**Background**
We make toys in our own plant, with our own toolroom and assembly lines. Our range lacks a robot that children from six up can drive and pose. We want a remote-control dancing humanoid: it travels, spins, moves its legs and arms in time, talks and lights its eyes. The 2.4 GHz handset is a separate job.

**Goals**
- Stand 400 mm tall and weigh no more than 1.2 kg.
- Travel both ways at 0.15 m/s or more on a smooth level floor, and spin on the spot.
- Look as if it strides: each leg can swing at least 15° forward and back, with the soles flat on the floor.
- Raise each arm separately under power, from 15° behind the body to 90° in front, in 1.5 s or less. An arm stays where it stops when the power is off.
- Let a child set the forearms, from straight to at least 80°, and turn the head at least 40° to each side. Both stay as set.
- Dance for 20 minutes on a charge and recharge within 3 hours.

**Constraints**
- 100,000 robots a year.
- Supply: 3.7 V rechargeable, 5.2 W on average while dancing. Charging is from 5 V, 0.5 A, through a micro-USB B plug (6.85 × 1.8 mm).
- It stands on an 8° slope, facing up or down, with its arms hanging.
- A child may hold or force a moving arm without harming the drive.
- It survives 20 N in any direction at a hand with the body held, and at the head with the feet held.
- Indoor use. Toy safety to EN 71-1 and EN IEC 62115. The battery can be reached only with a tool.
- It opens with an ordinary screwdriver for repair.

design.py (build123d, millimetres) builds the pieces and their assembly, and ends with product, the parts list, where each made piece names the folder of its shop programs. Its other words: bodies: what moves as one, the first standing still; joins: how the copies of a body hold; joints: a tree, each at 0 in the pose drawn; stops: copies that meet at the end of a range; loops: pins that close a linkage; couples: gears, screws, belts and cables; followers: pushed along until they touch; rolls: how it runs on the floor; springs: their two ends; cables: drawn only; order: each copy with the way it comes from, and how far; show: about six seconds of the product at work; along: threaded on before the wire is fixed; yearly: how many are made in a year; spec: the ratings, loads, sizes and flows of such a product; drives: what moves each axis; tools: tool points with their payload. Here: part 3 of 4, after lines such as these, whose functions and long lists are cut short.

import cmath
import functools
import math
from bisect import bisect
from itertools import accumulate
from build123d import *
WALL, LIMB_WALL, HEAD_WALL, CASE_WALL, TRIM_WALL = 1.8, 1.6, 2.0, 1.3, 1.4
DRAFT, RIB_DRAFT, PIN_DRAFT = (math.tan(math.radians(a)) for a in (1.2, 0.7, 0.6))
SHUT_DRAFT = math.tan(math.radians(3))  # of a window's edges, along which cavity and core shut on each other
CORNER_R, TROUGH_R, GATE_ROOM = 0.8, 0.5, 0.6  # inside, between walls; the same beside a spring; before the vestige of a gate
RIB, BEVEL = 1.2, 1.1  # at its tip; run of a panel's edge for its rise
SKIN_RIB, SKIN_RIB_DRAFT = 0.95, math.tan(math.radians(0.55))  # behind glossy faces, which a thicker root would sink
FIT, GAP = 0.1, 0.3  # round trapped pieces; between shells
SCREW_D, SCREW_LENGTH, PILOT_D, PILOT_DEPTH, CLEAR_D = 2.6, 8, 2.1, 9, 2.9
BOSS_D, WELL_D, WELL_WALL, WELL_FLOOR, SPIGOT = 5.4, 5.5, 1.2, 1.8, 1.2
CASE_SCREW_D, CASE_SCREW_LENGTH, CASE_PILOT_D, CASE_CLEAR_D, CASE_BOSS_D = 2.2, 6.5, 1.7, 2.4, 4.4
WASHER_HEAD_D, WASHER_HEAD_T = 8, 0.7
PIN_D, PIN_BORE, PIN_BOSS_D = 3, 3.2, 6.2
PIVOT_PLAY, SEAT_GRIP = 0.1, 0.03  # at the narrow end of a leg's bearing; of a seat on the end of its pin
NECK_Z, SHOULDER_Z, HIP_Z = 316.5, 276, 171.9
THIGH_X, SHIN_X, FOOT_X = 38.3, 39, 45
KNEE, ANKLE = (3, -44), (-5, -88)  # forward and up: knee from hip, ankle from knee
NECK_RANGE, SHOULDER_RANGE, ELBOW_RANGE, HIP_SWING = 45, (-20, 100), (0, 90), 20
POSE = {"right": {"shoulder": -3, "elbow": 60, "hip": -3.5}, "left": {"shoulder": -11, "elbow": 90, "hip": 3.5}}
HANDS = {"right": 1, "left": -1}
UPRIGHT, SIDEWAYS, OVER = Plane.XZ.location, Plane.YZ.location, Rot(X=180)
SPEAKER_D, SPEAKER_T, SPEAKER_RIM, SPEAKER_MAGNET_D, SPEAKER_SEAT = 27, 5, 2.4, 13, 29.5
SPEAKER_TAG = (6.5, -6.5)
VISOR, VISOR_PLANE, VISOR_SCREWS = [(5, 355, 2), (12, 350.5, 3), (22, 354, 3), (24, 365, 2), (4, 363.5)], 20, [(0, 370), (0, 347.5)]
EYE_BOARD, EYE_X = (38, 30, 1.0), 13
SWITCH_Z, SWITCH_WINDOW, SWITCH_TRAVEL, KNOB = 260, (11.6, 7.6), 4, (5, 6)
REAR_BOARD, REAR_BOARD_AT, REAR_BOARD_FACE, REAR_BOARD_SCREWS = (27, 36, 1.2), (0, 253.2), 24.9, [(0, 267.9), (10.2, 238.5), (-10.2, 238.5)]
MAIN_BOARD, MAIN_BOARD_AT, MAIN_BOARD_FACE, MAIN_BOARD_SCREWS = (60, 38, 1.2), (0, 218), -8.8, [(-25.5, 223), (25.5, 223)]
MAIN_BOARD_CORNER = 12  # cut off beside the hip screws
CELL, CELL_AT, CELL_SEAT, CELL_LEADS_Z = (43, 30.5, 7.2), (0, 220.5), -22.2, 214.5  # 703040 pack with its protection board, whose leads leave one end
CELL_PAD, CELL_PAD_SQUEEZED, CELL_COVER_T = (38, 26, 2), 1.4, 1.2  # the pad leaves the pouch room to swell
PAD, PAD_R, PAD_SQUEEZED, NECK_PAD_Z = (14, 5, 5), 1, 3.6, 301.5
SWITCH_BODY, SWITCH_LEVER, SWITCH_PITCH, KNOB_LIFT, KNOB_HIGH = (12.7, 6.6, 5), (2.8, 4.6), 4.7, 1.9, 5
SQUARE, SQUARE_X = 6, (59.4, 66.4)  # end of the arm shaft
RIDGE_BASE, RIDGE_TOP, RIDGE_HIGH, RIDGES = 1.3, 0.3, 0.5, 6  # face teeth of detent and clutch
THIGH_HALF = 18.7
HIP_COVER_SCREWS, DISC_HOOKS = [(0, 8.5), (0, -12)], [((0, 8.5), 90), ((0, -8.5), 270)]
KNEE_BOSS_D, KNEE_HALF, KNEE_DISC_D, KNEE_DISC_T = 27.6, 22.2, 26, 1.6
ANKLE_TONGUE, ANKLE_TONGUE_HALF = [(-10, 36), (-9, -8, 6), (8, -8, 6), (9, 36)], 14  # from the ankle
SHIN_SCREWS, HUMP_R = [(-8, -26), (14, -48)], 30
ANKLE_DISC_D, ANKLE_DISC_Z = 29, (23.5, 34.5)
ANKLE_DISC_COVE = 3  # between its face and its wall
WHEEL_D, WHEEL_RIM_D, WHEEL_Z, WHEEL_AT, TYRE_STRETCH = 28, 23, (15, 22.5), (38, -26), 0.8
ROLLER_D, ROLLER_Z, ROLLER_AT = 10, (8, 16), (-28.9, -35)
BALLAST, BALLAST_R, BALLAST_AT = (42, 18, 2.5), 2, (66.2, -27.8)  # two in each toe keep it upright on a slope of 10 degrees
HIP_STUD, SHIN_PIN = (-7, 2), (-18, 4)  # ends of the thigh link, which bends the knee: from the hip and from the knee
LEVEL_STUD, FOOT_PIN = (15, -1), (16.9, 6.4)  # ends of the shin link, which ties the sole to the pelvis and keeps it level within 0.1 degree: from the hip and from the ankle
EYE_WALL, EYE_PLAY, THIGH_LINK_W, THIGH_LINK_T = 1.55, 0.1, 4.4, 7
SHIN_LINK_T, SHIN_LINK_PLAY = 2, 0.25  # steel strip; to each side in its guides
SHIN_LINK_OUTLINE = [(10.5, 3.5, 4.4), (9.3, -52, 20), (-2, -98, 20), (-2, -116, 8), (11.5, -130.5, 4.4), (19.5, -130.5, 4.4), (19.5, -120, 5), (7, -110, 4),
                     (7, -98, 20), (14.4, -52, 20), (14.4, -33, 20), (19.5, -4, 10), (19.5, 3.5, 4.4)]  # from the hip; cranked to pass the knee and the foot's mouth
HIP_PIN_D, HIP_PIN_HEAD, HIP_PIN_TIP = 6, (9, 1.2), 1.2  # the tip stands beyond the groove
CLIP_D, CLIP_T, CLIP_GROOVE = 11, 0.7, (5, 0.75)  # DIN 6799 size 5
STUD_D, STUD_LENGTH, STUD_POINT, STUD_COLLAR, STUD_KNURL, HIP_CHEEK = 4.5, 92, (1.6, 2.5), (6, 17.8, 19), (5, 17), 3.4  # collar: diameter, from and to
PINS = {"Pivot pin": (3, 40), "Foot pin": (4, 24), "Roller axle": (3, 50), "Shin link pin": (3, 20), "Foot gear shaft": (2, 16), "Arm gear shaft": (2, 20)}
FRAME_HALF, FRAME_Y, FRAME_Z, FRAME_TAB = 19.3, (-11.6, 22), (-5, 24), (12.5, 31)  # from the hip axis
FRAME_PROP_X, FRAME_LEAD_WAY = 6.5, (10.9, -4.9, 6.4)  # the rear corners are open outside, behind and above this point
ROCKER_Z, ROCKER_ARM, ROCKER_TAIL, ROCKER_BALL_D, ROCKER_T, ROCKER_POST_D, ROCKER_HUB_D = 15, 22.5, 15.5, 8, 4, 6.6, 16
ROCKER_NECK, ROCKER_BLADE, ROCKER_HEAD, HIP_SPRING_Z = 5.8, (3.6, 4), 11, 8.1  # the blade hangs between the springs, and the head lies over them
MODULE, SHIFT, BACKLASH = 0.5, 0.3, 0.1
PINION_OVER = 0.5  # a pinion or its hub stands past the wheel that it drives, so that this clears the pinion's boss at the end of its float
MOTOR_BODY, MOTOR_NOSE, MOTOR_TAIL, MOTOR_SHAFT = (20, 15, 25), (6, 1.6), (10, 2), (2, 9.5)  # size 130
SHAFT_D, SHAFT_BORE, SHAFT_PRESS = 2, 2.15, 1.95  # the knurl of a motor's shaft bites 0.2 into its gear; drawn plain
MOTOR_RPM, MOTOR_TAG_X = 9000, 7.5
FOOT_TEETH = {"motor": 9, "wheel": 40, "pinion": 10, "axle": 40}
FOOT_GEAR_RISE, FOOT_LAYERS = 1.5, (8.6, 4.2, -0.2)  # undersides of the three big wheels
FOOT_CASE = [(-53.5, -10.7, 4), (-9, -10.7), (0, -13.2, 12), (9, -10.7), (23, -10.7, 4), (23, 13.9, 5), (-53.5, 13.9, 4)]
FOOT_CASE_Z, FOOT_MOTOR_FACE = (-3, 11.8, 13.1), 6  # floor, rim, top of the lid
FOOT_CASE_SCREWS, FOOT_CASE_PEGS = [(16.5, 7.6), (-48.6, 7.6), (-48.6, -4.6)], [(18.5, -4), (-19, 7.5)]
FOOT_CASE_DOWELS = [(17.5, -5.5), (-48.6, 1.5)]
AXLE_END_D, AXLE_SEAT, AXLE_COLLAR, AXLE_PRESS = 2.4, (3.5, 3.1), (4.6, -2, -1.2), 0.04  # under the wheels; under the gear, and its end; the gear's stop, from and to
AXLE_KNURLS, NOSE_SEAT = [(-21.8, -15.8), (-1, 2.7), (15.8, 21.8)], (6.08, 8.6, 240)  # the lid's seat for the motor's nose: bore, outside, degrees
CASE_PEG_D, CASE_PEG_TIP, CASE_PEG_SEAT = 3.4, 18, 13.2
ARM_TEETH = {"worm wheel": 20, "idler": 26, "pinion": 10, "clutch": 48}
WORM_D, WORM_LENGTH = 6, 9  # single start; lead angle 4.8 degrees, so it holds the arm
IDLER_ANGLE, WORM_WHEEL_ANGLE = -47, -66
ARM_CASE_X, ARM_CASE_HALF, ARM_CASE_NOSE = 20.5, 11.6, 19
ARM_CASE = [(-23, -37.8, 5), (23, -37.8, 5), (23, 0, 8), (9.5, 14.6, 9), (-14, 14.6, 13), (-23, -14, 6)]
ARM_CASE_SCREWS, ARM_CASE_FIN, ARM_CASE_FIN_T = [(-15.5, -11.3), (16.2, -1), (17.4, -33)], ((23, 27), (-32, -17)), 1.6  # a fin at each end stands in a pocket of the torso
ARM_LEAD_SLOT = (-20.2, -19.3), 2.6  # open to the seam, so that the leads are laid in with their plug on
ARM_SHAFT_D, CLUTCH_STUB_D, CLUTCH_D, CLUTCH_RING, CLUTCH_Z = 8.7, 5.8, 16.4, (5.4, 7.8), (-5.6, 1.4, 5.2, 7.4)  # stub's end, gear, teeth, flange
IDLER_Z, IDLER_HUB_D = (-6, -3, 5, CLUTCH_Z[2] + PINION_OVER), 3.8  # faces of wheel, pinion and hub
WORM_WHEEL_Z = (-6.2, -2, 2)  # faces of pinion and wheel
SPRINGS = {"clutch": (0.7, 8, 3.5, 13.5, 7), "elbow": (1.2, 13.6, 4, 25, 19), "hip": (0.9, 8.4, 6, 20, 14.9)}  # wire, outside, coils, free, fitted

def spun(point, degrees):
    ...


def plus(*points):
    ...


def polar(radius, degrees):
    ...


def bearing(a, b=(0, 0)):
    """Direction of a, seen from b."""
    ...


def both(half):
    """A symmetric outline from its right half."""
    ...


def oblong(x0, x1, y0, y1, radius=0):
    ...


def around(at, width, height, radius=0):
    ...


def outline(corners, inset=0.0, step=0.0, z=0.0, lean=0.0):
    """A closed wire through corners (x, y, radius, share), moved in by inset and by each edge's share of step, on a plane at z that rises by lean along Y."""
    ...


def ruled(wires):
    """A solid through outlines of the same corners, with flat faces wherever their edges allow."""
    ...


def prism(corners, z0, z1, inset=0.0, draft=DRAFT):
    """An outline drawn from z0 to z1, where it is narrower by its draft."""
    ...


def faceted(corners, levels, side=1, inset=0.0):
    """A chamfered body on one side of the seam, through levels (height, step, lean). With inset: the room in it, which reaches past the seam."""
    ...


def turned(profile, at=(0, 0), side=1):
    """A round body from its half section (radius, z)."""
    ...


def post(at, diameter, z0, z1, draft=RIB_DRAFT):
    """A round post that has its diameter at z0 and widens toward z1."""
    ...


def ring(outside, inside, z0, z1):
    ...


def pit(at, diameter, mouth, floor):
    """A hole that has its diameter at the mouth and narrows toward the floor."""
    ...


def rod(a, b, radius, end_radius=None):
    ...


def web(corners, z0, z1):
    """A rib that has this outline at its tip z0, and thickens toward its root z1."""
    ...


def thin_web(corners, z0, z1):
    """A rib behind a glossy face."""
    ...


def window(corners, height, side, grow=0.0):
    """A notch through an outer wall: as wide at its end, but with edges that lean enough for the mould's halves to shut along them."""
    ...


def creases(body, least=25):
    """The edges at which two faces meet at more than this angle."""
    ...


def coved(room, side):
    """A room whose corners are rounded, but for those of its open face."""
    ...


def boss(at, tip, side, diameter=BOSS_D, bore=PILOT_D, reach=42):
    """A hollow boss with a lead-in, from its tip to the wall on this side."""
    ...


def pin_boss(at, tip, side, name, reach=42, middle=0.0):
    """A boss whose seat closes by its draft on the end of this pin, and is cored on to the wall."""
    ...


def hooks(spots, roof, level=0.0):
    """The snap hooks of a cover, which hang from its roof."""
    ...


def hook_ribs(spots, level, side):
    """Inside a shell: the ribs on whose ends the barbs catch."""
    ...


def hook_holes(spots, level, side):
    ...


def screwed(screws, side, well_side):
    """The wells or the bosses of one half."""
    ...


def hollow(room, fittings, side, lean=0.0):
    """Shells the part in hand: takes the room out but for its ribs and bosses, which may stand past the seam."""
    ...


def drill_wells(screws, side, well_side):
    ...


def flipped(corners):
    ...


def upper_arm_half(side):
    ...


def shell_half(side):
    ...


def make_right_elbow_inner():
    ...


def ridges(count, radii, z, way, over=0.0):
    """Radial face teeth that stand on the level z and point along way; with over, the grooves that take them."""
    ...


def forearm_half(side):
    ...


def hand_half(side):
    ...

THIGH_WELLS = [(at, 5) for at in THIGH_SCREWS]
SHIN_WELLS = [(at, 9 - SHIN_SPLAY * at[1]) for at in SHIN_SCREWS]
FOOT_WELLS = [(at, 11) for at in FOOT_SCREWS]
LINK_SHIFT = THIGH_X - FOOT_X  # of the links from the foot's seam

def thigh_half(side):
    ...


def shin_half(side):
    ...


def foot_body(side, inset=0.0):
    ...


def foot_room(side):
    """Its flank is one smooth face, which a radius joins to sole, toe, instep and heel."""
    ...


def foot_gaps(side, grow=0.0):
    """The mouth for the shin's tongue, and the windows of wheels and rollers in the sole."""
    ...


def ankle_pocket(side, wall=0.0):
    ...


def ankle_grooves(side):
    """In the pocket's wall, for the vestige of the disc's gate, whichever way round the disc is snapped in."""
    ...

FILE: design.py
def foot_half(side):
    with BuildPart() as half:
        add(foot_body(side))
        eye = LINK_SHIFT + side * (SHIN_LINK_T / 2 + SHIN_LINK_PLAY)
        pins = [pin_boss((0, 0), side * (ANKLE_TONGUE_HALF + 0.2), side, "Pivot pin", ANKLE_DISC_Z[0] - 1), pin_boss(FOOT_PIN, eye, side, "Foot pin", middle=LINK_SHIFT),
                pin_boss(ROLLER_AT, side * (ROLLER_Z[1] + GAP), side, "Roller axle")]
        pins.append(web(oblong(FOOT_PIN[0], FOOT_PIN[0] + RIB, FOOT_PIN[1] + 2.8, HUMP_R), side * max(side * eye + 0.3, 0.2), side * 40))  # takes the link's pull to the hump
        sockets = [boss(plus(WHEEL_AT, at), side * CASE_PEG_SEAT, side, CASE_PEG_D + 2.6, CASE_PEG_D + 2 * FIT) for at in FOOT_CASE_PEGS]
        plates = around(BALLAST_AT, 2 * (BALLAST[2] + FIT), BALLAST[1] + 2 * FIT)
        pocket = prism(plates, side * 14, side * 40, -RIB - FIT, -RIB_DRAFT).cut(prism(plates, side * 13, side * 41, -0.15, RIB_DRAFT))
        end = web(around(BALLAST_AT, 2 * BALLAST[2] + 1, RIB), side * (BALLAST[0] / 2 + FIT), side * 40)
        disc_seat = [ankle_pocket(side, LIMB_WALL), *hook_ribs(DISC_HOOKS, side * ANKLE_DISC_Z[0], side)]
        hollow(foot_room(side), [*screwed(FOOT_WELLS, side, -1), *pins, *sockets, pocket, end, *disc_seat], side)
        add([*foot_gaps(side), ankle_pocket(side), ankle_grooves(side)], mode=Mode.SUBTRACT)
        add(hook_holes(DISC_HOOKS, side * ANKLE_DISC_Z[0], side), mode=Mode.SUBTRACT)
        drill_wells(FOOT_WELLS, side, -1)
    return half.part


def make_ankle_disc():
    r, high = ANKLE_DISC_D / 2, ANKLE_DISC_Z[1] - ANKLE_DISC_Z[0]
    with BuildPart() as disc:
        with BuildSketch(Plane.XZ):
            add(Face(outline([(r - LIMB_WALL, 0), (r, 0), (r - 0.2, high - 3.6), (r - 1.2, high - 1.6), (r - 3.4, high - 0.3), (r - 5, high), (r - 5.6, high - 0.7, CORNER_R),
                              (0, high - 0.7), (0, high - 2.3), (r - LIMB_WALL - 0.25, high - 2.3, ANKLE_DISC_COVE)])))
        revolve(axis=Axis.Z)
        add(hooks(DISC_HOOKS, high - 1.5))
    return disc.part


# ================================================================ Leg linkage and hip frame

THIGH_LINK = math.dist(HIP_STUD, plus(KNEE, SHIN_PIN))
SHIN_LINK_EYES = [(LEVEL_STUD, STUD_D + EYE_PLAY), (plus(KNEE, ANKLE, FOOT_PIN), PINS["Foot pin"][0] + EYE_PLAY)]
SHIN_LINK = math.dist(*(at for at, _ in SHIN_LINK_EYES))


def make_thigh_link():
    eyes, half = [((0, 0), STUD_D), ((THIGH_LINK, 0), PIN_D)], THIGH_LINK_T / 2
    with BuildPart() as bar:
        for side in (1, -1):
            add([post(at, d + 2 * EYE_WALL, side * half, 0) for at, d in eyes])
            add(prism(oblong(0, THIGH_LINK, -THIGH_LINK_W / 2, THIGH_LINK_W / 2), 0, side * half))
            groove = oblong(STUD_D / 2 + EYE_WALL + 1, THIGH_LINK - PIN_D / 2 - EYE_WALL - 1, -1, 1, 0.8)
            add(prism(groove, side * 0.7, side * THIGH_LINK_T, draft=-DRAFT), mode=Mode.SUBTRACT)
            for at, d in eyes:  # bores with a lead-in
                r = (d + EYE_PLAY) / 2
                add(turned([(0, 0), (r, 0), (r + PIN_DRAFT * half, half - 0.5), (r + 0.5, half + 0.1), (0, half + 0.1)], at, side), mode=Mode.SUBTRACT)
    return bar.part


def make_shin_link():
    with BuildPart() as bar:
        with BuildSketch():
            add(Face(outline(SHIN_LINK_OUTLINE)))
            for at, d in SHIN_LINK_EYES:
                with Locations(at):
                    Circle(d / 2, mode=Mode.SUBTRACT)
        extrude(amount=SHIN_LINK_T, dir=(0, 0, 1))
    return bar.part


FRAME = oblong(-FRAME_HALF, FRAME_HALF, *FRAME_Y, 2.5)


def frame_room(inset):
    return prism(FRAME, FRAME_Z[1] + 1, FRAME_Z[0] + inset, inset, RIB_DRAFT)


def frame_notches(grow=0.0):
    """Where the rocker's arms leave the frame, and the open corners into which the motors' leads are laid."""
    x, y, z = FRAME_LEAD_WAY
    arms = [(around((s * FRAME_HALF, 0), 5, 17.5), ROCKER_Z - ROCKER_T / 2 - 0.6) for s in (1, -1)]
    ways = [(oblong(*sorted((s * x, s * (FRAME_HALF + 2))), FRAME_Y[0] - 2, y), z) for s in (1, -1)]
    return [prism(corners, floor - grow, FRAME_Z[1] + 0.5, -grow, -SHUT_DRAFT) for corners, floor in arms + ways]


def frame_side_holes(hand, reach):
    """Seats of the hip pin and the two studs, whose collars lie in counterbores on the right."""
    holes = [((0, 0), HIP_PIN_D + PIVOT_PLAY, 0), *((at, STUD_D - 0.02, 0) for at in (HIP_STUD, LEVEL_STUD))]
    pins = [rod(*sorted([(hand * x, *at), (hand * reach, *at)]), d / 2) for at, d, x in holes]
    if hand > 0:
        pins[1:] = [p.fuse(rod((STUD_COLLAR[1], *at), (reach, *at), STUD_COLLAR[0] / 2 + FIT)) for p, at in zip(pins[1:], (HIP_STUD, LEVEL_STUD))]
    return pins


def frame_tab_holes(reach):
    return [rod((s * FRAME_TAB[0], FRAME_Y[1] - 3, FRAME_TAB[1] - 3.5), (s * FRAME_TAB[0], reach, FRAME_TAB[1] - 3.5), CLEAR_D / 2) for s in (1, -1)]


def spring_bay(top):
    """The trough of the two centring springs. Each is squeezed between a side wall and two stops in the middle, between which the rocker's blade swings."""
    r, (wide, long), low = SPRINGS["hip"][1] / 2 + 0.2, ROCKER_BLADE, FRAME_Z[0]
    stops = [oblong(-wide / 2, wide / 2, *ys) for ys in ((ROCKER_TAIL - r - 0.5, ROCKER_TAIL - long / 2 - 0.4), (ROCKER_TAIL + long / 2 + 0.4, FRAME_Y[1]))]
    beds = [oblong(*sorted((s * 7, s * FRAME_HALF)), ROCKER_TAIL - RIB / 2, ROCKER_TAIL + RIB / 2) for s in (1, -1)]
    return [web(oblong(-FRAME_HALF, FRAME_HALF, ROCKER_TAIL - r - RIB, ROCKER_TAIL - r), top, low), *(thin_web(stop, top - 0.2, low) for stop in stops),
            *(web(bed, HIP_SPRING_Z - r + 0.15, low) for bed in beds)]


def make_hip_frame():
    (low, top), front, seat, head = FRAME_Z, FRAME_Y[1], ROCKER_Z - ROCKER_T / 2 - 0.2, ROCKER_Z + ROCKER_T / 2 + 0.2
    with BuildPart() as frame:
        add(prism(FRAME, top, low, draft=RIB_DRAFT))
        (y, z), (ahead, up), r, big = HIP_STUD, LEVEL_STUD, STUD_D / 2 + EYE_WALL, HIP_PIN_D / 2 + EYE_WALL
        ridges_across = [[(FRAME_Y[0], low), (big + 0.2, low), (big, big, 4), (y + r + 1.5, big, 2), (y + r - 0.5, z + r, 2), (FRAME_Y[0], z + r)],
                         [(ahead - r - 0.6, low), (ahead + r + 0.2, low), (ahead + r, up + r, 3), (ahead - r - 0.6, up + r)]]
        ribs = [prism(ridge, -25, 25, draft=0).moved(SIDEWAYS) for ridge in ridges_across]
        braces = [web(oblong(-RIB, RIB, *ys), seat - 0.8, low) for ys in ((FRAME_Y[0], -2), (2, ROCKER_TAIL - 5))]  # brace the rocker's post
        partition, *stops = spring_bay(seat - 0.3)
        room, parted = frame_room(LIMB_WALL).cut(*ribs, partition).solid(), partition.center().Y
        for radius, way in ((CORNER_R, -1), (TROUGH_R, 1)):  # behind the partition, and in the springs' trough
            room = room.fillet(radius, [edge for edge in creases(room) if (edge @ 0.5).Z < seat - 1 and way * ((edge @ 0.5).Y - parted) > 0])
        add(room.cut(*braces, *stops), mode=Mode.SUBTRACT)
        add([post((0, 0), ROCKER_POST_D + 1.4, seat, low + 1), post((0, 0), ROCKER_POST_D - FIT, head, seat)])
        add([prism(around((s * FRAME_TAB[0], front - LIMB_WALL / 2 + 0.01), 8, LIMB_WALL - 0.02), top, FRAME_TAB[1], draft=RIB_DRAFT) for s in (1, -1)])
        relief = prism(oblong(3 - FRAME_HALF, FRAME_HALF - 3, FRAME_Y[0] + 2.2, -big, 1), low - 1, z - r)
        add([relief.fillet(CORNER_R, relief.edges().group_by(Axis.Z)[-1]), *frame_notches(), pit((0, 0), PILOT_D, head, big)], mode=Mode.SUBTRACT)
        add([*frame_tab_holes(30), *frame_side_holes(1, 30), *frame_side_holes(-1, 30)], mode=Mode.SUBTRACT)
    return frame.part


def make_rocker():
    """A plate whose ends are slices of a ball."""
    (wide, long), neck, half = ROCKER_BLADE, ROCKER_ARM - math.sqrt(ROCKER_BALL_D ** 2 - ROCKER_NECK ** 2) / 2, ROCKER_T / 2
    head, tip = (ROCKER_TAIL - long / 2, ROCKER_TAIL + long / 2), HIP_SPRING_Z - ROCKER_Z - SPRINGS["hip"][1] / 2
    arm_edge = [(4, 6.6), (neck - 7, 5.1), (neck - 2.5, 3.8), (neck, ROCKER_NECK / 2 - FIT), (ROCKER_ARM, ROCKER_NECK / 2 - FIT)]
    with BuildPart() as rocker:
        with BuildSketch():
            Circle(ROCKER_HUB_D / 2)
            Polygon(*both([*((x, -y) for x, y in arm_edge), *arm_edge[::-1], (3, head[0]), (ROCKER_HEAD, head[0] + 1.5), (ROCKER_HEAD, head[1])]), align=None)
            Circle(ROCKER_POST_D / 2 + FIT, mode=Mode.SUBTRACT)
        extrude(amount=half, both=True)
        for s in (1, -1):
            add(Solid.make_sphere(ROCKER_BALL_D / 2, angle1=-30, angle2=30).moved(Location((s * ROCKER_ARM, 0, 0), (0, 0, 90 + 90 * s))))
        blade = around((0, ROCKER_TAIL), wide, long - 0.2)
        add(ruled([outline(blade, inset, z=z) for inset, z in ((0, -half), (SKIN_RIB_DRAFT * (-half - tip), tip), (0.6, tip - 0.7))]))  # its tip parts the springs
    return rocker.part


HIP_PIN_GRIP = 2 * (THIGH_X + THIGH_HALF + FIT)
HIP_PIN_LENGTH = HIP_PIN_GRIP + CLIP_GROOVE[1] + HIP_PIN_TIP

def make_hip_pin():
    """One hardened pin through both thighs and the frame, with a head on the right and a groove for the clip on the left."""
    (d, high), r, (root, wide), tip = HIP_PIN_HEAD, HIP_PIN_D / 2, CLIP_GROOVE, -HIP_PIN_LENGTH
    groove = [(r, -HIP_PIN_GRIP - wide), (root / 2, -HIP_PIN_GRIP - wide), (root / 2, -HIP_PIN_GRIP), (r, -HIP_PIN_GRIP)]
    with BuildPart() as pin:
        with BuildSketch(Plane.XZ):
            Polygon((0, tip), (r - 0.5, tip), (r, tip + 0.6), *groove, (r, 0), (d / 2, 0), (d / 2, high - 0.3), (d / 2 - 0.3, high), (0, high), align=None)
        revolve(axis=Axis.Z)
    return pin.part


def stud_profile():
    (tip, point_length), (collar, near, far), r, end = STUD_POINT, STUD_COLLAR, STUD_D / 2, STUD_LENGTH / 2
    return [(0, -end), (tip / 2, -end), (r, point_length - end), (r, near), (collar / 2, near), (collar / 2, far), (r, far), (r, end - point_length), (tip / 2, end), (0, end)]


def make_hip_stud():
    """A hardened rod through the hip frame, pressed in as far as its collar: it carries one link of each leg on its pointed ends."""
    with BuildPart() as stud:
        with BuildSketch(Plane.XZ):
            Polygon(*stud_profile(), align=None)
        revolve(axis=Axis.Z)
    return stud.part


# ================================================================ Gears


def teeth(count, shift):
    """An involute outline of 20 degrees, with a tooth on +X."""
    pitch, angle = MODULE * count / 2, math.radians(20)
    base, root, tip = pitch * math.cos(angle), pitch - MODULE * (1.25 - shift), pitch + MODULE * (1 + min(shift, 0.2))
    involute = lambda a: math.tan(a) - a
    thick = MODULE * (math.pi / 2 + 2 * shift * math.tan(angle)) - BACKLASH
    half = lambda r: math.degrees(thick / (2 * pitch) + involute(angle) - involute(math.acos(min(base / r, 1))))
    start, edges = base if base > root + 0.1 else root, []
    radii = (start, (start + tip) / 2, tip)
    for k in range(count):
        at = lambda r, s, n=0: polar(r, 360 * (k + n) / count + s * half(r))
        edges += [Edge.make_three_point_arc(*(at(r, s) for r in radii)) for s in (-1, 1)]
        edges += [Edge.make_line(at(tip, -1), at(tip, 1)), Edge.make_line(at(root, 1), at(root, -1, 1))]
        edges += [Edge.make_line(at(root, s), at(start, s)) for s in (-1, 1) if start > root]
    return Face(Wire(edges))


def gear(wheels, bore):
    """Wheels (teeth, from, to, shift) on one bore; pinions are shifted out and wheels in, so that centre distances stay standard."""
    with BuildPart() as part:
        for count, z0, z1, shift in wheels:
            extrude(teeth(count, shift).moved(Pos(Z=z0)), z1 - z0, dir=(0, 0, 1))
        Cylinder(bore / 2, 40, mode=Mode.SUBTRACT)
    return part.part


def make_motor_pinion():
    return gear([(FOOT_TEETH["motor"], 0, 3.6, SHIFT)], SHAFT_PRESS)


def make_foot_gear():
    with BuildPart() as part:
        add(gear([(FOOT_TEETH["wheel"], 0, 2.8, -SHIFT), (FOOT_TEETH["pinion"], FOOT_LAYERS[1] - FOOT_LAYERS[0] - PINION_OVER, 0, SHIFT)], SHAFT_BORE))
        add(ring(15, 5, 1.6, 3), mode=Mode.SUBTRACT)
    return part.part


def make_axle_gear():
    bore, stop = AXLE_SEAT[0] - AXLE_PRESS, AXLE_COLLAR[2] - FOOT_LAYERS[2]
    with BuildPart() as part:
        add(gear([(FOOT_TEETH["axle"], 0, 3.6, -SHIFT)], bore))
        add(ring(15, 7, 1.8, 4), mode=Mode.SUBTRACT)
        add(turned([(bore / 2, 0), (bore / 2, stop + 0.3), (bore / 2 + 0.25, stop), (3.3, stop), (3.3, 0)]))
    return part.part


def make_worm_wheel():
    return gear([(ARM_TEETH["worm wheel"], *WORM_WHEEL_Z[1:], 0), (ARM_TEETH["pinion"], *WORM_WHEEL_Z[:2], SHIFT)], SHAFT_BORE)


def make_idler():
    back, face, pinion_end, hub_end = IDLER_Z
    with BuildPart() as part:
        add(gear([(ARM_TEETH["idler"], back, face, -SHIFT), (ARM_TEETH["pinion"], face, pinion_end, SHIFT)], SHAFT_BORE))
        add(post((0, 0), IDLER_HUB_D, hub_end, pinion_end, SHUT_DRAFT))  # takes the end thrust
        add(post((0, 0), SHAFT_BORE, pinion_end, hub_end, SHUT_DRAFT), mode=Mode.SUBTRACT)
    return part.part


def make_clutch_gear():
    with BuildPart() as part:
        add(gear([(ARM_TEETH["clutch"], *CLUTCH_Z[1:3], -SHIFT)], CLUTCH_STUB_D + 0.2))
        add(ridges(RIDGES, CLUTCH_RING, CLUTCH_Z[2], 1))
        add(ring(19.6, 9, CLUTCH_Z[1] - 1, CLUTCH_Z[1] + 1.8), mode=Mode.SUBTRACT)
    return part.part


WORM_LEAD = math.pi * MODULE


def make_worm():
    """Right-handed; its thread starts on +X."""
    tip, root, flank = WORM_D / 2 + MODULE, WORM_D / 2 - 1.25 * MODULE, math.tan(math.radians(20))
    angle = lambda r: (WORM_LEAD / 4 - (r - WORM_D / 2) * flank) / WORM_LEAD * 360
    spirals = [Edge.make_spline([polar(r, s * angle(r)) for r in (root + (tip - root) * k / 6 for k in range(7))]) for s in (1, -1)]
    arcs = [Edge.make_three_point_arc(polar(r, angle(r)), polar(r, mid), polar(r, -angle(r))) for r, mid in ((tip, 0), (root, 180))]
    with BuildPart() as worm:
        add(Solid.extrude_linear_with_rotation(Face(Wire(spirals + arcs)), (0, 0, 0), (0, 0, WORM_LENGTH), 360 * WORM_LENGTH / WORM_LEAD))
        for z, way in ((0, 1), (WORM_LENGTH, -1)):  # the thread runs out at both ends
            add(turned([(root - 0.2, z - 0.1 * way), (tip + 0.3, z - 0.1 * way), (tip + 0.3, z + 1.2 * way)]), mode=Mode.SUBTRACT)
        Cylinder(SHAFT_PRESS / 2, 40, mode=Mode.SUBTRACT)
    return worm.part


def arm_shaft_slot(reach=6):
    """Cores the shaft out between its two pilot holes."""
    return prism(around((0, 19.2), 2.6, 10.5, 1), reach, -6, -PIN_DRAFT * (reach - 6), PIN_DRAFT).moved(SIDEWAYS)


def make_arm_shaft():
    """Carries the clutch at its inner end and the arm on its square."""
    (stub, _, face, back), (shoulder, end) = CLUTCH_Z, (x - ARM_CASE_X for x in SQUARE_X)
    with BuildPart() as shaft:
        with BuildSketch(Plane.XZ):
            Polygon((0, stub), (CLUTCH_STUB_D / 2 - 0.15, stub), (CLUTCH_STUB_D / 2, face), (CLUTCH_D / 2, face), (CLUTCH_D / 2, back),
                    (ARM_SHAFT_D / 2 + RIB_DRAFT * (shoulder - back), back), (ARM_SHAFT_D / 2, shoulder), (0, shoulder), align=None)
        revolve(axis=Axis.Z)
        add(prism(around((0, 0), SQUARE, SQUARE), shoulder, end, draft=RIB_DRAFT))
        add(ridges(2 * RIDGES, CLUTCH_RING, face, 1, 0.4), mode=Mode.SUBTRACT)
        add([pit((0, 0), PILOT_D, stub, stub + 2 * PILOT_DEPTH), pit((0, 0), PILOT_D, end, end - 2 * PILOT_DEPTH), arm_shaft_slot()], mode=Mode.SUBTRACT)
    return shaft.part


# ================================================================ Foot gearbox: X forward, Y up, Z along the axle at the origin


def centres(a, b):
    return MODULE * (a + b) / 2


FOOT_SHAFTS = [(-math.sqrt(centres(FOOT_TEETH["axle"], FOOT_TEETH["pinion"]) ** 2 - FOOT_GEAR_RISE ** 2), FOOT_GEAR_RISE)]
FOOT_SHAFTS.append(plus(FOOT_SHAFTS[0], (-centres(FOOT_TEETH["wheel"], FOOT_TEETH["pinion"]), 0)))
FOOT_MOTOR = plus(FOOT_SHAFTS[1], (-centres(FOOT_TEETH["wheel"], FOOT_TEETH["motor"]), 0))
FOOT_RATIO = FOOT_TEETH["wheel"] ** 2 * FOOT_TEETH["axle"] / (FOOT_TEETH["motor"] * FOOT_TEETH["pinion"] ** 2)
FOOT_SHAFT_Z = (FOOT_CASE_Z[0], FOOT_CASE_Z[0] + 16)


def case_peg(at, root, seat, tip):
    way = math.copysign(1, tip)
    return turned([(0, root), (CASE_PEG_D / 2 + 0.52, root), (CASE_PEG_D / 2 + 0.4, seat), (CASE_PEG_D / 2, seat), (CASE_PEG_D / 2 - 0.06, tip - 0.4 * way), (CASE_PEG_D / 2 - 0.4, tip), (0, tip)], at)


def foot_case_body(inset=0.0):
    floor, rim = FOOT_CASE_Z[:2]
    pocket = around(FOOT_MOTOR, MOTOR_BODY[1] + 2 * FIT, MOTOR_BODY[0] + 2 * FIT, 3.5)
    tub = prism(FOOT_CASE, rim + bool(inset), floor - CASE_WALL + inset, inset, RIB_DRAFT)
    tub = coved(tub, -1) if inset else tub
    return tub.fuse(prism(pocket, FOOT_MOTOR_FACE - MOTOR_BODY[2] - CASE_WALL + inset, floor + 0.2 * inset, inset - CASE_WALL, -RIB_DRAFT))


def make_foot_gear_case():
    floor, rim = FOOT_CASE_Z[:2]
    with BuildPart() as case:
        add(foot_case_body())
        add(foot_case_body(CASE_WALL), mode=Mode.SUBTRACT)
        add([boss(at, rim, -1, CASE_BOSS_D, CASE_PILOT_D, -floor) for at in FOOT_CASE_SCREWS])
        add([boss(at, rim, -1, CASE_BOSS_D, SHAFT_BORE, -floor) for at in FOOT_CASE_DOWELS])
        add([boss(at, z - PINION_OVER - 0.2, -1, CASE_BOSS_D, SHAFT_BORE, -floor) for at, z in zip(FOOT_SHAFTS, FOOT_LAYERS[:0:-1])])
        add(post((0, 0), PIN_BOSS_D, 0.2 - WHEEL_Z[0], floor + 0.8))
        add([case_peg(at, floor - 0.5, FIT - CASE_PEG_SEAT, -CASE_PEG_TIP) for at in FOOT_CASE_PEGS])
        add(post((0, 0), PIN_BORE - FIT, -WHEEL_Z[0], floor + 1), mode=Mode.SUBTRACT)
        with BuildSketch(Plane.XY.offset(floor + 1)):
            with Locations(FOOT_MOTOR):
                Circle(MOTOR_TAIL[0] / 2 + FIT)
                Rectangle(3.4, MOTOR_BODY[0] - 2)
        extrude(amount=-30, mode=Mode.SUBTRACT)
    return case.part


def make_foot_gear_lid():
    _, rim, top = FOOT_CASE_Z
    with BuildPart() as lid:
        add(prism(FOOT_CASE, rim, top))
        add([post(at, CASE_BOSS_D, FOOT_SHAFT_Z[1] + 1.3, top - 0.1) for at in FOOT_SHAFTS])
        add(post((0, 0), PIN_BOSS_D, WHEEL_Z[0] - 0.2, rim))
        (bore, outside, sweep), face = NOSE_SEAT, FOOT_MOTOR_FACE + FIT
        seat = turned([(bore / 2, rim + 0.1), (bore / 2, face + 0.3), (bore / 2 + 0.3, face), (outside / 2, face), (outside / 2 + RIB_DRAFT * (rim - face), rim + 0.1)], FOOT_MOTOR)
        spacer = post(FOOT_SHAFTS[0], CASE_BOSS_D - 0.4, FOOT_LAYERS[1] + 3, rim + 0.1)
        # The seat holds the motor's nose against the push of the teeth, and the spacer keeps the second gear down; both are open toward the first gear
        for holder, at in ((seat, FOOT_MOTOR), (spacer, FOOT_SHAFTS[0])):
            mouth = [at, *(plus(at, polar(outside * 2, bearing(FOOT_SHAFTS[1], at) + s * (180 - sweep / 2))) for s in (-1, 1))]
            add(holder.cut(prism(mouth, face - 0.1, rim + 0.2, draft=RIB_DRAFT)))
        add([post(at, SHAFT_D - 0.05, rim - 2.5, rim + 0.1) for at in FOOT_CASE_DOWELS])
        add([case_peg(at, rim + 0.5, CASE_PEG_SEAT - FIT, CASE_PEG_TIP) for at in FOOT_CASE_PEGS])
        holes = [pit(at, SHAFT_BORE, FOOT_LAYERS[1] + 3, FOOT_SHAFT_Z[1] + 0.2) for at in FOOT_SHAFTS] + [post(at, CASE_CLEAR_D, 0, 20, 0) for at in FOOT_CASE_SCREWS]
        add([*holes, post((0, 0), PIN_BORE, 0, 20, 0), post(FOOT_MOTOR, SHAFT_D + 1, 0, 20, 0)], mode=Mode.SUBTRACT)
    return lid.part


def axle_profile():
    (seat, seat_end), (collar, near, far), r, (shoulder, end) = AXLE_SEAT, AXLE_COLLAR, PIN_D / 2, WHEEL_Z
    tip = [(r, shoulder), (AXLE_END_D / 2, shoulder + 0.3), (AXLE_END_D / 2, end - 0.3), (AXLE_END_D / 2 - 0.3, end), (0, end)]
    return [*((x, -z) for x, z in tip[::-1]), (r, near), (collar / 2, near), (collar / 2, far), (seat / 2, far), (seat / 2, seat_end), (r, seat_end + 0.3), *tip]


def make_wheel_axle():
    """Stepped, so that the wheels' knurls pass free through gear and bearings, and each press ends on a shoulder."""
    with BuildPart() as axle:
        with BuildSketch(Plane.XZ):
            Polygon(*axle_profile(), align=None)
        revolve(axis=Axis.Z)
    return axle.part


def make_wheel():
    r, wide, bore = WHEEL_RIM_D / 2, WHEEL_Z[1] - WHEEL_Z[0], (AXLE_END_D - AXLE_PRESS) / 2
    with BuildPart() as wheel:
        with BuildSketch(Plane.XZ):
            add(Face(outline([(bore + 0.3, 0), (r + 1, 0), (r + 1, 1), (r, 1), (r - 0.08, wide - 0.4), (r - 0.4, wide), (r - 1.4, wide), (r - 1.55, 1.6, CORNER_R), (3.05, 1.6, CORNER_R),
                              (2.9, wide), (bore, wide), (bore, 0.3)])))
        revolve(axis=Axis.Z)
    return wheel.part


def make_tyre():
    with BuildPart() as tyre:
        with BuildSketch(Plane.XZ):
            with Locations(((WHEEL_RIM_D - TYRE_STRETCH) / 2, 1)):
                Rectangle((WHEEL_D - WHEEL_RIM_D + TYRE_STRETCH) / 2, WHEEL_Z[1] - WHEEL_Z[0] - 1, align=Align.MIN)
        revolve(axis=Axis.Z)
        fillet(tyre.edges().filter_by(GeomType.CIRCLE).group_by(SortBy.RADIUS)[-1], 0.8)
    return tyre.part


def make_roller():
    r, (inner, outer), bore = ROLLER_D / 2, ROLLER_Z, PIN_BORE / 2
    with BuildPart() as roller:
        with BuildSketch(Plane.XZ):
            Polygon((bore + PIN_DRAFT * outer, 0.15), (2.9, 0.15), (3, inner), (r - 0.5, inner), (r, inner + 0.5), (r - 0.08, outer - 0.5), (r - 0.5, outer), (bore, outer), align=None)
        revolve(axis=Axis.Z)
    return roller.part


def make_ballast():
    with BuildPart() as plate:
        with BuildSketch():
            RectangleRounded(*BALLAST[:2], BALLAST_R)
        extrude(amount=BALLAST[2])
    return plate.part


# ================================================================ Arm gearbox: Y up, Z outward along the arm shaft at the origin

IDLER = polar(centres(ARM_TEETH["clutch"], ARM_TEETH["pinion"]), IDLER_ANGLE)
WORM_WHEEL = plus(IDLER, polar(centres(ARM_TEETH["idler"], ARM_TEETH["pinion"]), WORM_WHEEL_ANGLE))
WORM = plus(WORM_WHEEL, (-WORM_LENGTH / 2, -(MODULE * ARM_TEETH["worm wheel"] + WORM_D) / 2))
ARM_MOTOR = plus(WORM, (-MOTOR_NOSE[1] - 0.2, 0))
ARM_RATIO = ARM_TEETH["worm wheel"] * ARM_TEETH["idler"] * ARM_TEETH["clutch"] / ARM_TEETH["pinion"] ** 2
ARM_CASE_PAD = ARM_CASE_HALF - CASE_WALL - 0.7
ARM_NOSE_D = ARM_SHAFT_D + 3.6


def arm_case_body(side, inset=0.0):
    return faceted(ARM_CASE, [(0, 0), (ARM_CASE_HALF - 1, 0.2), (ARM_CASE_HALF, 1.2)], side, inset)


def arm_lead_slot(grow=0.0):
    (x, y), wide = ARM_LEAD_SLOT
    return window(oblong(x - 5, x + 1.1, y - wide / 2, y + wide / 2), ARM_CASE_HALF + 1, -1, grow)


def arm_case_half(side):
    (x, y), wall = ARM_MOTOR, side * ARM_CASE_HALF
    back = x - MOTOR_BODY[2] - FIT
    ends = [(IDLER, IDLER_Z[-(side > 0)]), (WORM_WHEEL, WORM_WHEEL_Z[-(side > 0)])]
    ribs = [boss(at, z + side * 0.2, side, CASE_BOSS_D, SHAFT_BORE) for at, z in ends]
    ribs.append(web(oblong(x + FIT + 0.1, x + 1.2, ARM_CASE[0][1], y + 4.6), 0, wall).cut(rod((x - 1, y, 0), (x + 3, y, 0), MOTOR_NOSE[0] / 2 + 0.05)))
    tail = web(oblong(back - 1.1, back - 0.1, y - 6.6, y + 6.6), 0, wall)
    ribs.append(tail.cut(rod((back - 3, y, 0), (back + 1, y, 0), MOTOR_TAIL[0] / 2 + 0.05), prism(around((back, y), 5, 3.4), 0, side * 9.4)))
    ribs.append(web(around((x - 12, y + MOTOR_BODY[1] / 2 + 0.7), 14, 1), side * 2, wall))
    with BuildPart() as half:
        add(arm_case_body(side))
        if side > 0:
            ribs += [post(at, CASE_BOSS_D - 0.2, -ARM_CASE_PAD, wall).cut(pit(at, CASE_PILOT_D, -ARM_CASE_PAD, PILOT_DEPTH - ARM_CASE_PAD)) for at in ARM_CASE_SCREWS]
            ribs += [post((0, 0), ARM_NOSE_D, CLUTCH_Z[3] + 0.2, wall)]
        else:
            ribs += [post(at, CASE_BOSS_D + 2, 1 - ARM_CASE_PAD, wall) for at in ARM_CASE_SCREWS] + [post((0, 0), 3, CLUTCH_Z[0] - 2.9, wall)]
        hollow(coved(arm_case_body(side, CASE_WALL), side), ribs, side)
        if side > 0:
            (root, tip), (low, high) = ARM_CASE_FIN
            fin = [(root - 0.5, low), (tip - 1, low), (tip, low + 0.6), (tip, high - 0.6), (tip - 1, high), (root - 0.5, high)]
            add([post((0, 0), ARM_NOSE_D - 0.15, ARM_CASE_NOSE, wall - 0.5), *(prism(corners, 0, ARM_CASE_FIN_T, draft=0) for corners in (fin, flipped(fin)))])
            add(post((0, 0), ARM_SHAFT_D + 0.7, ARM_CASE_NOSE + 1, CLUTCH_Z[3]), mode=Mode.SUBTRACT)
        else:
            add(arm_lead_slot(), mode=Mode.SUBTRACT)
            for at in ARM_CASE_SCREWS:
                add([post(at, CASE_BOSS_D, -ARM_CASE_PAD, 0, 0), post(at, CASE_CLEAR_D, wall - 1, 0, 0)], mode=Mode.SUBTRACT)
    return half.part


def make_arm_gear_case_outer():
    return arm_case_half(1)


def make_arm_gear_case_inner():
    return arm_case_half(-1)


# ================================================================ Springs, pads, knob and boards


def spring(name):
    wire, outside, _, _, fitted = SPRINGS[name]
    with BuildPart() as coil:
        with BuildSketch():
            Circle(outside / 2)
            Circle(outside / 2 - wire, mode=Mode.SUBTRACT)
        extrude(amount=fitted)
    return coil.part


def make_clutch_spring():
    return spring("clutch")


def make_elbow_spring():
    return spring("elbow")


def make_hip_spring():
    return spring("hip")


def foam(size):
    with BuildPart() as pad:
        with BuildSketch():
            RectangleRounded(*size[:2], PAD_R)
        extrude(amount=size[2])
    return pad.part


def make_foam_pad():
    return foam(PAD)


def make_cell_pad():
    return foam(CELL_PAD)


def make_switch_knob():
    """Stands on the switch's slider; its flange keeps it behind the window."""
    with BuildPart() as knob:
        add(prism(around((0, 0), KNOB[0], SWITCH_WINDOW[1] + 2), 0, 1.2, draft=0))
        add(prism(around((0, 0), *KNOB, 0.5), 1.2, KNOB_HIGH))
        add([prism(around((x, 0), 0.7, KNOB[1] + 1), KNOB_HIGH - 0.4, KNOB_HIGH + 1, draft=-0.2) for x in (-0.9, 0.9)], mode=Mode.SUBTRACT)
        add(prism(around((0, 0), SWITCH_LEVER[0] - 0.06, SWITCH_LEVER[0] - 0.06), -1, SWITCH_LEVER[1] - KNOB_LIFT, draft=0), mode=Mode.SUBTRACT)
    return knob.part


def board_outline(size, corner=0):
    x, y = size[0] / 2, size[1] / 2
    return both([*([(x - corner, -y)] if corner else []), (x, corner - y), (x, y)])


def board(size, holes, hole_d, corner=0):
    with BuildPart() as bare:
        with BuildSketch():
            Polygon(*board_outline(size, corner), align=None)
            with Locations(holes):
                Circle(hole_d / 2, mode=Mode.SUBTRACT)
        extrude(amount=size[2])
    return bare.part


def from_centre(points, centre):
    return [(x - centre[0], y - centre[1]) for x, y in points]


EYE_BOARD_AT = (0, sum(y for _, y in VISOR_SCREWS) / 2)
BOARD_HOLES = {"main": (from_centre(MAIN_BOARD_SCREWS, MAIN_BOARD_AT), CLEAR_D), "rear": (from_centre(REAR_BOARD_SCREWS, REAR_BOARD_AT), CASE_CLEAR_D),
               "eye": (from_centre(VISOR_SCREWS, EYE_BOARD_AT), CLEAR_D)}


def make_main_board():
    return board(MAIN_BOARD, *BOARD_HOLES["main"], MAIN_BOARD_CORNER)


def make_rear_board():
    return board(REAR_BOARD, *BOARD_HOLES["rear"])


def make_eye_board():
    return board(EYE_BOARD, *BOARD_HOLES["eye"])


# ================================================================ Bought parts


def tapping_screw(d, length, washer=0.0):
    head, high = 1.88 * d, 0.83 * d
    rim = [(WASHER_HEAD_D / 2, 0), (WASHER_HEAD_D / 2, washer), (head / 2, washer)] if washer else [(head / 2, 0)]
    with BuildPart() as screw:
        with BuildSketch(Plane.XZ):
            Polygon((0, -length), (0.1 * d, -length), (d / 2, 0.8 * d - length), (d / 2, 0), *rim, (head / 2, 0.58 * high), (head / 3, high), (0, high), align=None)
        revolve(axis=Axis.Z)
        with BuildSketch(Plane.XY.offset(high)):
            Rectangle(d, 0.22 * d)
            Rectangle(0.22 * d, d)
        extrude(amount=-high / 2, mode=Mode.SUBTRACT)
    return screw.part


def make_screw():
    return tapping_screw(SCREW_D, SCREW_LENGTH)


def make_small_screw():
    return tapping_screw(CASE_SCREW_D, CASE_SCREW_LENGTH)


def make_washer_head_screw():
    return tapping_screw(SCREW_D, CASE_SCREW_LENGTH, WASHER_HEAD_T)


def dowel_pin(name):
    d, length = PINS[name]
    with BuildPart() as pin:
        Cylinder(d / 2, length, align=(Align.CENTER, Align.CENTER, Align.MIN))
        chamfer(pin.edges().filter_by(GeomType.CIRCLE), d / 10)
    return pin.part


def make_hip_clip():
    r = CLIP_GROOVE[0] / 2
    with BuildPart() as clip:
        with BuildSketch():
            Circle(CLIP_D / 2)
            Circle(r, mode=Mode.SUBTRACT)
            Polygon((0, -0.82 * r), (1.2 * r, -0.82 * r), (CLIP_D / 2, -1.2 * r), (CLIP_D / 2, 1.2 * r), (1.2 * r, 0.82 * r), (0, 0.82 * r), align=None, mode=Mode.SUBTRACT)
        extrude(amount=CLIP_T)
    return clip.part


def make_motor():
    """Size 130: can, end bell and two solder tags; the face is at z = 0."""
    wide, flats, long = MOTOR_BODY
    with BuildPart() as motor:
        with BuildSketch():
            Circle(wide / 2)
            Rectangle(wide + 1, flats, mode=Mode.INTERSECT)
        extrude(amount=-long)
        add([post((0, 0), MOTOR_NOSE[0], 0, MOTOR_NOSE[1], 0), post((0, 0), MOTOR_TAIL[0], -long, -long - MOTOR_TAIL[1], 0)])
        with Locations(*[(s * MOTOR_TAG_X, 0, -long - 1.1) for s in (1, -1)]):
            Box(0.4, 2, 2.2)
        add(post((0, 0), SHAFT_D + 0.06, 2, -long, 0), mode=Mode.SUBTRACT)
    return motor.part


def make_motor_rotor():
    with BuildPart() as rotor:
        add(post((0, 0), SHAFT_D, FIT - MOTOR_BODY[2], MOTOR_SHAFT[1], 0))
    return rotor.part


def make_speaker():
    """Its face is at z = 0."""
    r = SPEAKER_D / 2
    with BuildPart() as speaker:
        add(turned([(0, -1), (r - 2, -0.6), (r - 1.6, 0), (r, 0), (r, -SPEAKER_RIM), (r - 2.4, -SPEAKER_RIM), (SPEAKER_MAGNET_D / 2, -SPEAKER_RIM - 0.8),
                    (SPEAKER_MAGNET_D / 2, -SPEAKER_T), (0, -SPEAKER_T)]))
        with Locations(*[(s * SPEAKER_TAG[0], SPEAKER_TAG[1], -SPEAKER_RIM - 0.6) for s in (1, -1)]):
            Box(2, 2.4, 1.6)
    return speaker.part


def make_cell():
    with BuildPart() as cell:
        Box(*CELL, align=(Align.CENTER, Align.CENTER, Align.MIN))
        fillet(cell.edges().filter_by(Axis.X), 1.2)
    return cell.part


def make_switch():
    with BuildPart() as switch:
        Box(*SWITCH_BODY, align=(Align.CENTER, Align.CENTER, Align.MIN))
        add(prism(around((0, 0), SWITCH_LEVER[0] + SWITCH_TRAVEL, SWITCH_LEVER[0] + FIT), SWITCH_BODY[2] - 2, SWITCH_BODY[2] + 1, draft=0), mode=Mode.SUBTRACT)
    return switch.part


def make_switch_slider():
    with BuildPart() as slider:
        add(prism(around((0, 0), SWITCH_LEVER[0], SWITCH_LEVER[0]), -2, SWITCH_LEVER[1], draft=0))
    return slider.part


# ================================================================ Right-hand halves, and their mirror images for the left


@functools.cache
def make_right_upper_arm_rear():
    return upper_arm_half(1)


def make_left_upper_arm_rear():
    return mirror(make_right_upper_arm_rear(), Plane.YZ)


@functools.cache
def make_right_upper_arm_front():
    return upper_arm_half(-1)


def make_left_upper_arm_front():
    return mirror(make_right_upper_arm_front(), Plane.YZ)


@functools.cache
def make_right_shoulder_shell_rear():
    return shell_half(1)


def make_left_shoulder_shell_rear():
    return mirror(make_right_shoulder_shell_rear(), Plane.YZ)


@functools.cache
def make_right_shoulder_shell_front():
    return shell_half(-1)


def make_left_shoulder_shell_front():
    return mirror(make_right_shoulder_shell_front(), Plane.YZ)


@functools.cache
def make_right_forearm_upper():
    return forearm_half(1)


def make_left_forearm_upper():
    return mirror(make_right_forearm_upper(), Plane.YZ)


@functools.cache
def make_right_forearm_lower():
    return forearm_half(-1)


def make_left_forearm_lower():
    return mirror(make_right_forearm_lower(), Plane.YZ)


@functools.cache
def make_right_hand_back():
    return hand_half(1)


def make_left_hand_back():
    return mirror(make_right_hand_back(), Plane.XY)


@functools.cache
def make_right_hand_palm():
    return hand_half(-1)


def make_left_hand_palm():
    return mirror(make_right_hand_palm(), Plane.XY)


@functools.cache
def make_right_thigh_outer():
    return thigh_half(1)


def make_left_thigh_outer():
    return mirror(make_right_thigh_outer(), Plane.XY)


@functools.cache
def make_right_thigh_inner():
    return thigh_half(-1)


def make_left_thigh_inner():
    return mirror(make_right_thigh_inner(), Plane.XY)


@functools.cache
def make_right_shin_outer():
    return shin_half(1)


def make_left_shin_outer():
    return mirror(make_right_shin_outer(), Plane.XY)


@functools.cache
def make_right_shin_inner():
    return shin_half(-1)


def make_left_shin_inner():
    return mirror(make_right_shin_inner(), Plane.XY)


@functools.cache
def make_right_foot_outer():
    return foot_half(1)


def make_left_foot_outer():
    return mirror(make_right_foot_outer(), Plane.XY)


@functools.cache
def make_right_foot_inner():
    return foot_half(-1)


def make_left_foot_inner():
    return mirror(make_right_foot_inner(), Plane.XY)


def make_left_elbow_inner():
    return mirror(make_right_elbow_inner(), Plane.YZ)


# ================================================================ Where each copy stands, what it moves with, and the order of assembly

COPIES, JOINS, JOINTS, STOPS, LOOPS, COUPLES, FOLLOWERS, COILS, DRIVES, WHEELS, TOOLS, CABLES = ([] for _ in range(12))


def put(piece, body, place):
    """Enters one more copy of a piece, and gives its name."""
    name = f"{piece}-{sum(c[0] == piece for c in COPIES) + 1}"
    COPIES.append((piece, name, body, place))
    return name


def point(frame, *at):
    return [round(v, 3) for v in Plane(frame).from_local_coords((*at, 0, 0, 0)[:3])]


def way(frame, x=0, y=0, z=0):
    plane = Plane(frame)
    return [round(v, 5) for v in (plane.x_dir * x + plane.y_dir * y + plane.z_dir * z).normalized()]


def facing(frame, at, z, side=1):
    """A place on a frame, turned over if it is entered from side -1."""
    return frame * Pos(*at, z) * (OVER if side < 0 else Pos())


def step(names, direction=None, travel=60):
    names = [names] if isinstance(names, str) else list(names)
    return {"put": names, "from": direction, "travel": travel} if direction else {"put": names}


def group(name, steps):
    return {"group": name, "steps": steps}


def hinge(name, on, moves, frame, at=(), sense=1, **more):
    JOINTS.append({"name": name, "type": "hinge", "on": on, "moves": moves, "at": point(frame, *at), "axis": way(frame, z=sense), **more})


def closing_screws(screws, body, frame, side, flip=(1, 1)):
    """The screws in the wells of a pair of halves; flip mirrors X or Z."""
    names = [put("Screw", body, facing(frame, (flip[0] * x, y), flip[1] * (meet + side * WELL_FLOOR), flip[1] * side)) for (x, y), meet in screws]
    return step(names, way(frame, z=flip[1] * side))


def pin(name, body, frame, at, middle=0.0):
    return put(name, body, frame * Pos(*at, middle - PINS[name][1] / 2))


def coil(piece, name, frame, ends):
    """A compression spring that stands on a frame, between two bodies."""
    copy = put(piece, ends[0], frame)
    COILS.append({"copy": copy, "from": [ends[0], point(frame)], "to": [ends[1], point(frame, 0, 0, SPRINGS[name][4])]})
    return copy


def meshed(turn, count, at, other_count, other_at):
    """The turn at which a gear's teeth lie in the gaps of one that stands turned."""
    line = bearing(other_at, at)
    return line + 180 + 180 / other_count - (turn - line) * count / other_count


def motor(name, on, frame, piece, lift, turn):
    """A motor with its pinion or worm pressed on: the steps, and the names of can, rotor and gear."""
    can, rotor, driver = put("Motor", on, frame), put("Motor rotor", name, frame), put(piece, name, frame * Pos(Z=lift) * Rot(Z=turn))
    JOINS.append([driver, rotor, "press"])
    hinge(name, on, name, frame)
    return group(name, [step([can, rotor]), step(driver, way(frame, z=1), 15)]), can, rotor, driver


def crossing(a, reach_a, b, reach_b, near):
    """The point at these distances from a and b that lies closest to near."""
    apart = math.dist(a, b)
    opening = math.degrees(math.acos((reach_a ** 2 + apart ** 2 - reach_b ** 2) / (2 * reach_a * apart)))
    return min((plus(a, polar(reach_a, bearing(b, a) + s * opening)) for s in (1, -1)), key=lambda p: math.dist(p, near))


def stride(swing):
    """For a swing of the thigh, from the hip: knee, ankle, the free ends of the two links, and the turns of shin and foot."""
    knee = spun(KNEE, swing)
    shin_pin = crossing(HIP_STUD, THIGH_LINK, knee, math.hypot(*SHIN_PIN), plus(knee, SHIN_PIN))
    shin = (bearing(shin_pin, knee) - bearing(SHIN_PIN) + 180) % 360 - 180
    ankle = plus(knee, spun(ANKLE, shin))
    foot_pin = crossing(LEVEL_STUD, SHIN_LINK, ankle, math.hypot(*FOOT_PIN), plus(ankle, FOOT_PIN))
    return knee, ankle, shin_pin, foot_pin, shin, bearing(foot_pin, ankle) - bearing(FOOT_PIN)


def foot_drive(side, box):
    foot, axle_body, up = f"{side} foot", f"{side} wheels", way(box, z=1)
    case, lid = put("Foot gear case", foot, box), put("Foot gear lid", foot, box)
    axle, driven = put("Wheel axle", axle_body, box), put("Axle gear", axle_body, box * Pos(Z=FOOT_LAYERS[2]))
    JOINS.append([driven, axle, "press"])
    hinge(axle_body, foot, axle_body, box)
    shafts = [pin("Foot gear shaft", foot, box, at, sum(FOOT_SHAFT_Z) / 2) for at in FOOT_SHAFTS]
    gears, last = [], (0, FOOT_TEETH["axle"], (0, 0), driven, axle_body)
    for stage, at, z in zip(("second", "first"), FOOT_SHAFTS, FOOT_LAYERS[1::-1]):
        name, turn = f"{side} foot {stage} gear", meshed(*last[:3], FOOT_TEETH["pinion"], at)
        gears.append(put("Foot gear", name, box * Pos(*at, z) * Rot(Z=turn)))
        hinge(name, foot, name, box, (*at, z))
        COUPLES.append({"follows": name, "drive": last[4], "ratio": -last[1] / FOOT_TEETH["pinion"], "between": [gears[-1], last[3]]})
        last = (turn, FOOT_TEETH["wheel"], at, gears[-1], name)
    seat = box * Pos(*FOOT_MOTOR, FOOT_MOTOR_FACE) * Rot(Z=90)
    fitted, can, rotor, pinion = motor(f"{side} foot rotor", foot, seat, "Motor pinion", MOTOR_NOSE[1] + 0.4, meshed(*last[:3], FOOT_TEETH["motor"], FOOT_MOTOR) - 90)
    COUPLES.append({"follows": f"{side} foot rotor", "drive": last[4], "ratio": -last[1] / FOOT_TEETH["motor"], "between": [pinion, last[3]]})
    DRIVES.append({"joint": axle_body, "by": [can, rotor], "rated": 0.045, "peak": 0.15, "speed": round(6 * MOTOR_RPM / FOOT_RATIO)})  # peak: stalled; speed: without load
    steps = [step(case), step(shafts, up, 25), fitted, step(f"@{side} foot rotor", up, 40), group(f"{side} axle", [step(axle), step(driven, up, 30)]), step(f"@{side} axle", up, 40),
             *(step(g, up, 20) for g in gears), step(lid, up, 25), step([put("Small screw", foot, box * Pos(*at, FOOT_CASE_Z[2])) for at in FOOT_CASE_SCREWS], up, 15)]
    for s in (1, -1):
        hub = facing(box, (0, 0), s * WHEEL_Z[0], s)
        wheel, tyre = put("Wheel", axle_body, hub), put("Tyre", axle_body, hub)
        JOINS.extend([[wheel, axle, "press"], [tyre, wheel, "press"]])
        steps += [step(wheel, way(hub, z=1), 15), step(tyre, way(hub, z=1), 15)]
    WHEELS.append([axle_body, tyre])
    return group(f"{side} foot drive", steps)

def leg(side):
    hand, title, swing = HANDS[side], side.title(), POSE[side]["hip"]
    knee, ankle, shin_pin, foot_pin, shin_turn, foot_turn = stride(swing)
    frame = lambda x, at, turn: Pos(hand * x, 0, HIP_Z) * SIDEWAYS * Pos(*at) * Rot(Z=turn)
    frames = {"thigh": frame(THIGH_X, (0, 0), swing), "shin": frame(SHIN_X, knee, shin_turn), "foot": frame(FOOT_X, ankle, foot_turn)}
    (thigh, T), (shin, S), (foot, F) = ((f"{side} {part}", place) for part, place in frames.items())
    halves = {(part, half): put(f"{title} {part} {half}", f"{side} {part}", place) for part, place in frames.items() for half in ("outer", "inner")}
    upper, lower = frame(THIGH_X, HIP_STUD, bearing(shin_pin, HIP_STUD)), frame(THIGH_X, LEVEL_STUD, bearing(foot_pin, LEVEL_STUD))
    strip = lower * Rot(Z=-bearing(SHIN_LINK_EYES[1][0], LEVEL_STUD)) * Pos(-LEVEL_STUD[0], -LEVEL_STUD[1], -SHIN_LINK_T / 2)
    links = [put("Thigh link", f"{side} thigh link", upper), put("Shin link", f"{side} shin link", strip)]
    ends = [(s * HIP_SWING, *stride(s * HIP_SWING)[4:]) for s in (-1, 1)]
    hinge(f"{side} hip", "torso", thigh, T, range=[a - swing for a, _, _ in ends], holds_by="load")  # the feet swing the legs; springs centre them
    hinge(f"{side} knee", thigh, shin, S, range=sorted(round(b - a - shin_turn + swing, 1) for a, b, _ in ends))
    hinge(f"{side} ankle", shin, foot, F, range=sorted(round(c - b - foot_turn + shin_turn, 1) for _, b, c in ends))
    hinge(f"{side} thigh link", "torso", f"{side} thigh link", upper)
    hinge(f"{side} shin link", "torso", f"{side} shin link", lower)
    LOOPS.extend([{"between": [f"{side} thigh link", shin], "at": point(upper, THIGH_LINK), "axis": [1, 0, 0]},
                  {"between": [f"{side} shin link", foot], "at": point(lower, SHIN_LINK), "axis": [1, 0, 0]}])
    drive = foot_drive(side, F * Pos(*WHEEL_AT))
    rollers, inward = [], [-hand, 0, 0]
    for s, where in ((hand, "outer"), (-hand, "inner")):
        name = f"{side} {where} roller"
        rollers.append(put("Roller", name, facing(F, ROLLER_AT, 0, s)))
        hinge(name, foot, name, F, (*ROLLER_AT, s * sum(ROLLER_Z) / 2))
        WHEELS.append([name, rollers[-1]])
    ballast = [put("Ballast", foot, F * Pos(*BALLAST_AT) * Rot(Y=90) * Pos(Z=z)) for z in (0, -BALLAST[2])]
    steps = [step(halves["foot", "outer"]),
             step([pin("Pivot pin", foot, F, (0, 0)), pin("Foot pin", foot, F, FOOT_PIN, hand * LINK_SHIFT), pin("Roller axle", foot, F, ROLLER_AT)], inward), *(step(plate, inward) for plate in ballast),
             drive, step(f"@{side} foot drive", inward), *(step(r, inward) for r in rollers), step(halves["shin", "outer"], inward),
             step([pin("Pivot pin", shin, S, (0, 0)), pin("Shin link pin", shin, S, SHIN_PIN)], inward), step(halves["thigh", "outer"], inward), step(links, inward)]
    for part, wells in (("thigh", THIGH_WELLS), ("shin", SHIN_WELLS), ("foot", FOOT_WELLS)):
        steps += [step(halves[part, "inner"], inward), closing_screws(wells, f"{side} {part}", frames[part], -1, (1, hand))]
    for s, half in ((hand, "outer"), (-hand, "inner")):
        discs = [put("Knee disc", shin, facing(S, (0, 0), s * KNEE_HALF, s)), put("Ankle disc", foot, facing(F, (0, 0), s * ANKLE_DISC_Z[0], s))]
        JOINS.extend([disc, halves[part, half], "snap"] for disc, part in zip(discs, ("shin", "foot")))
        steps.append(step(discs, [s, 0, 0], 25))
    LEGS[side] = {"frames": frames, "halves": halves}
    return group(f"{side} leg", steps)


def rocker_ball(swing):
    """Where a ball of the rocker lies in its thigh's slot: it draws inward as it rises."""
    up = ROCKER_Z / math.cos(math.radians(swing))
    return math.sqrt(ROCKER_ARM ** 2 + ROCKER_Z ** 2 - up ** 2), up
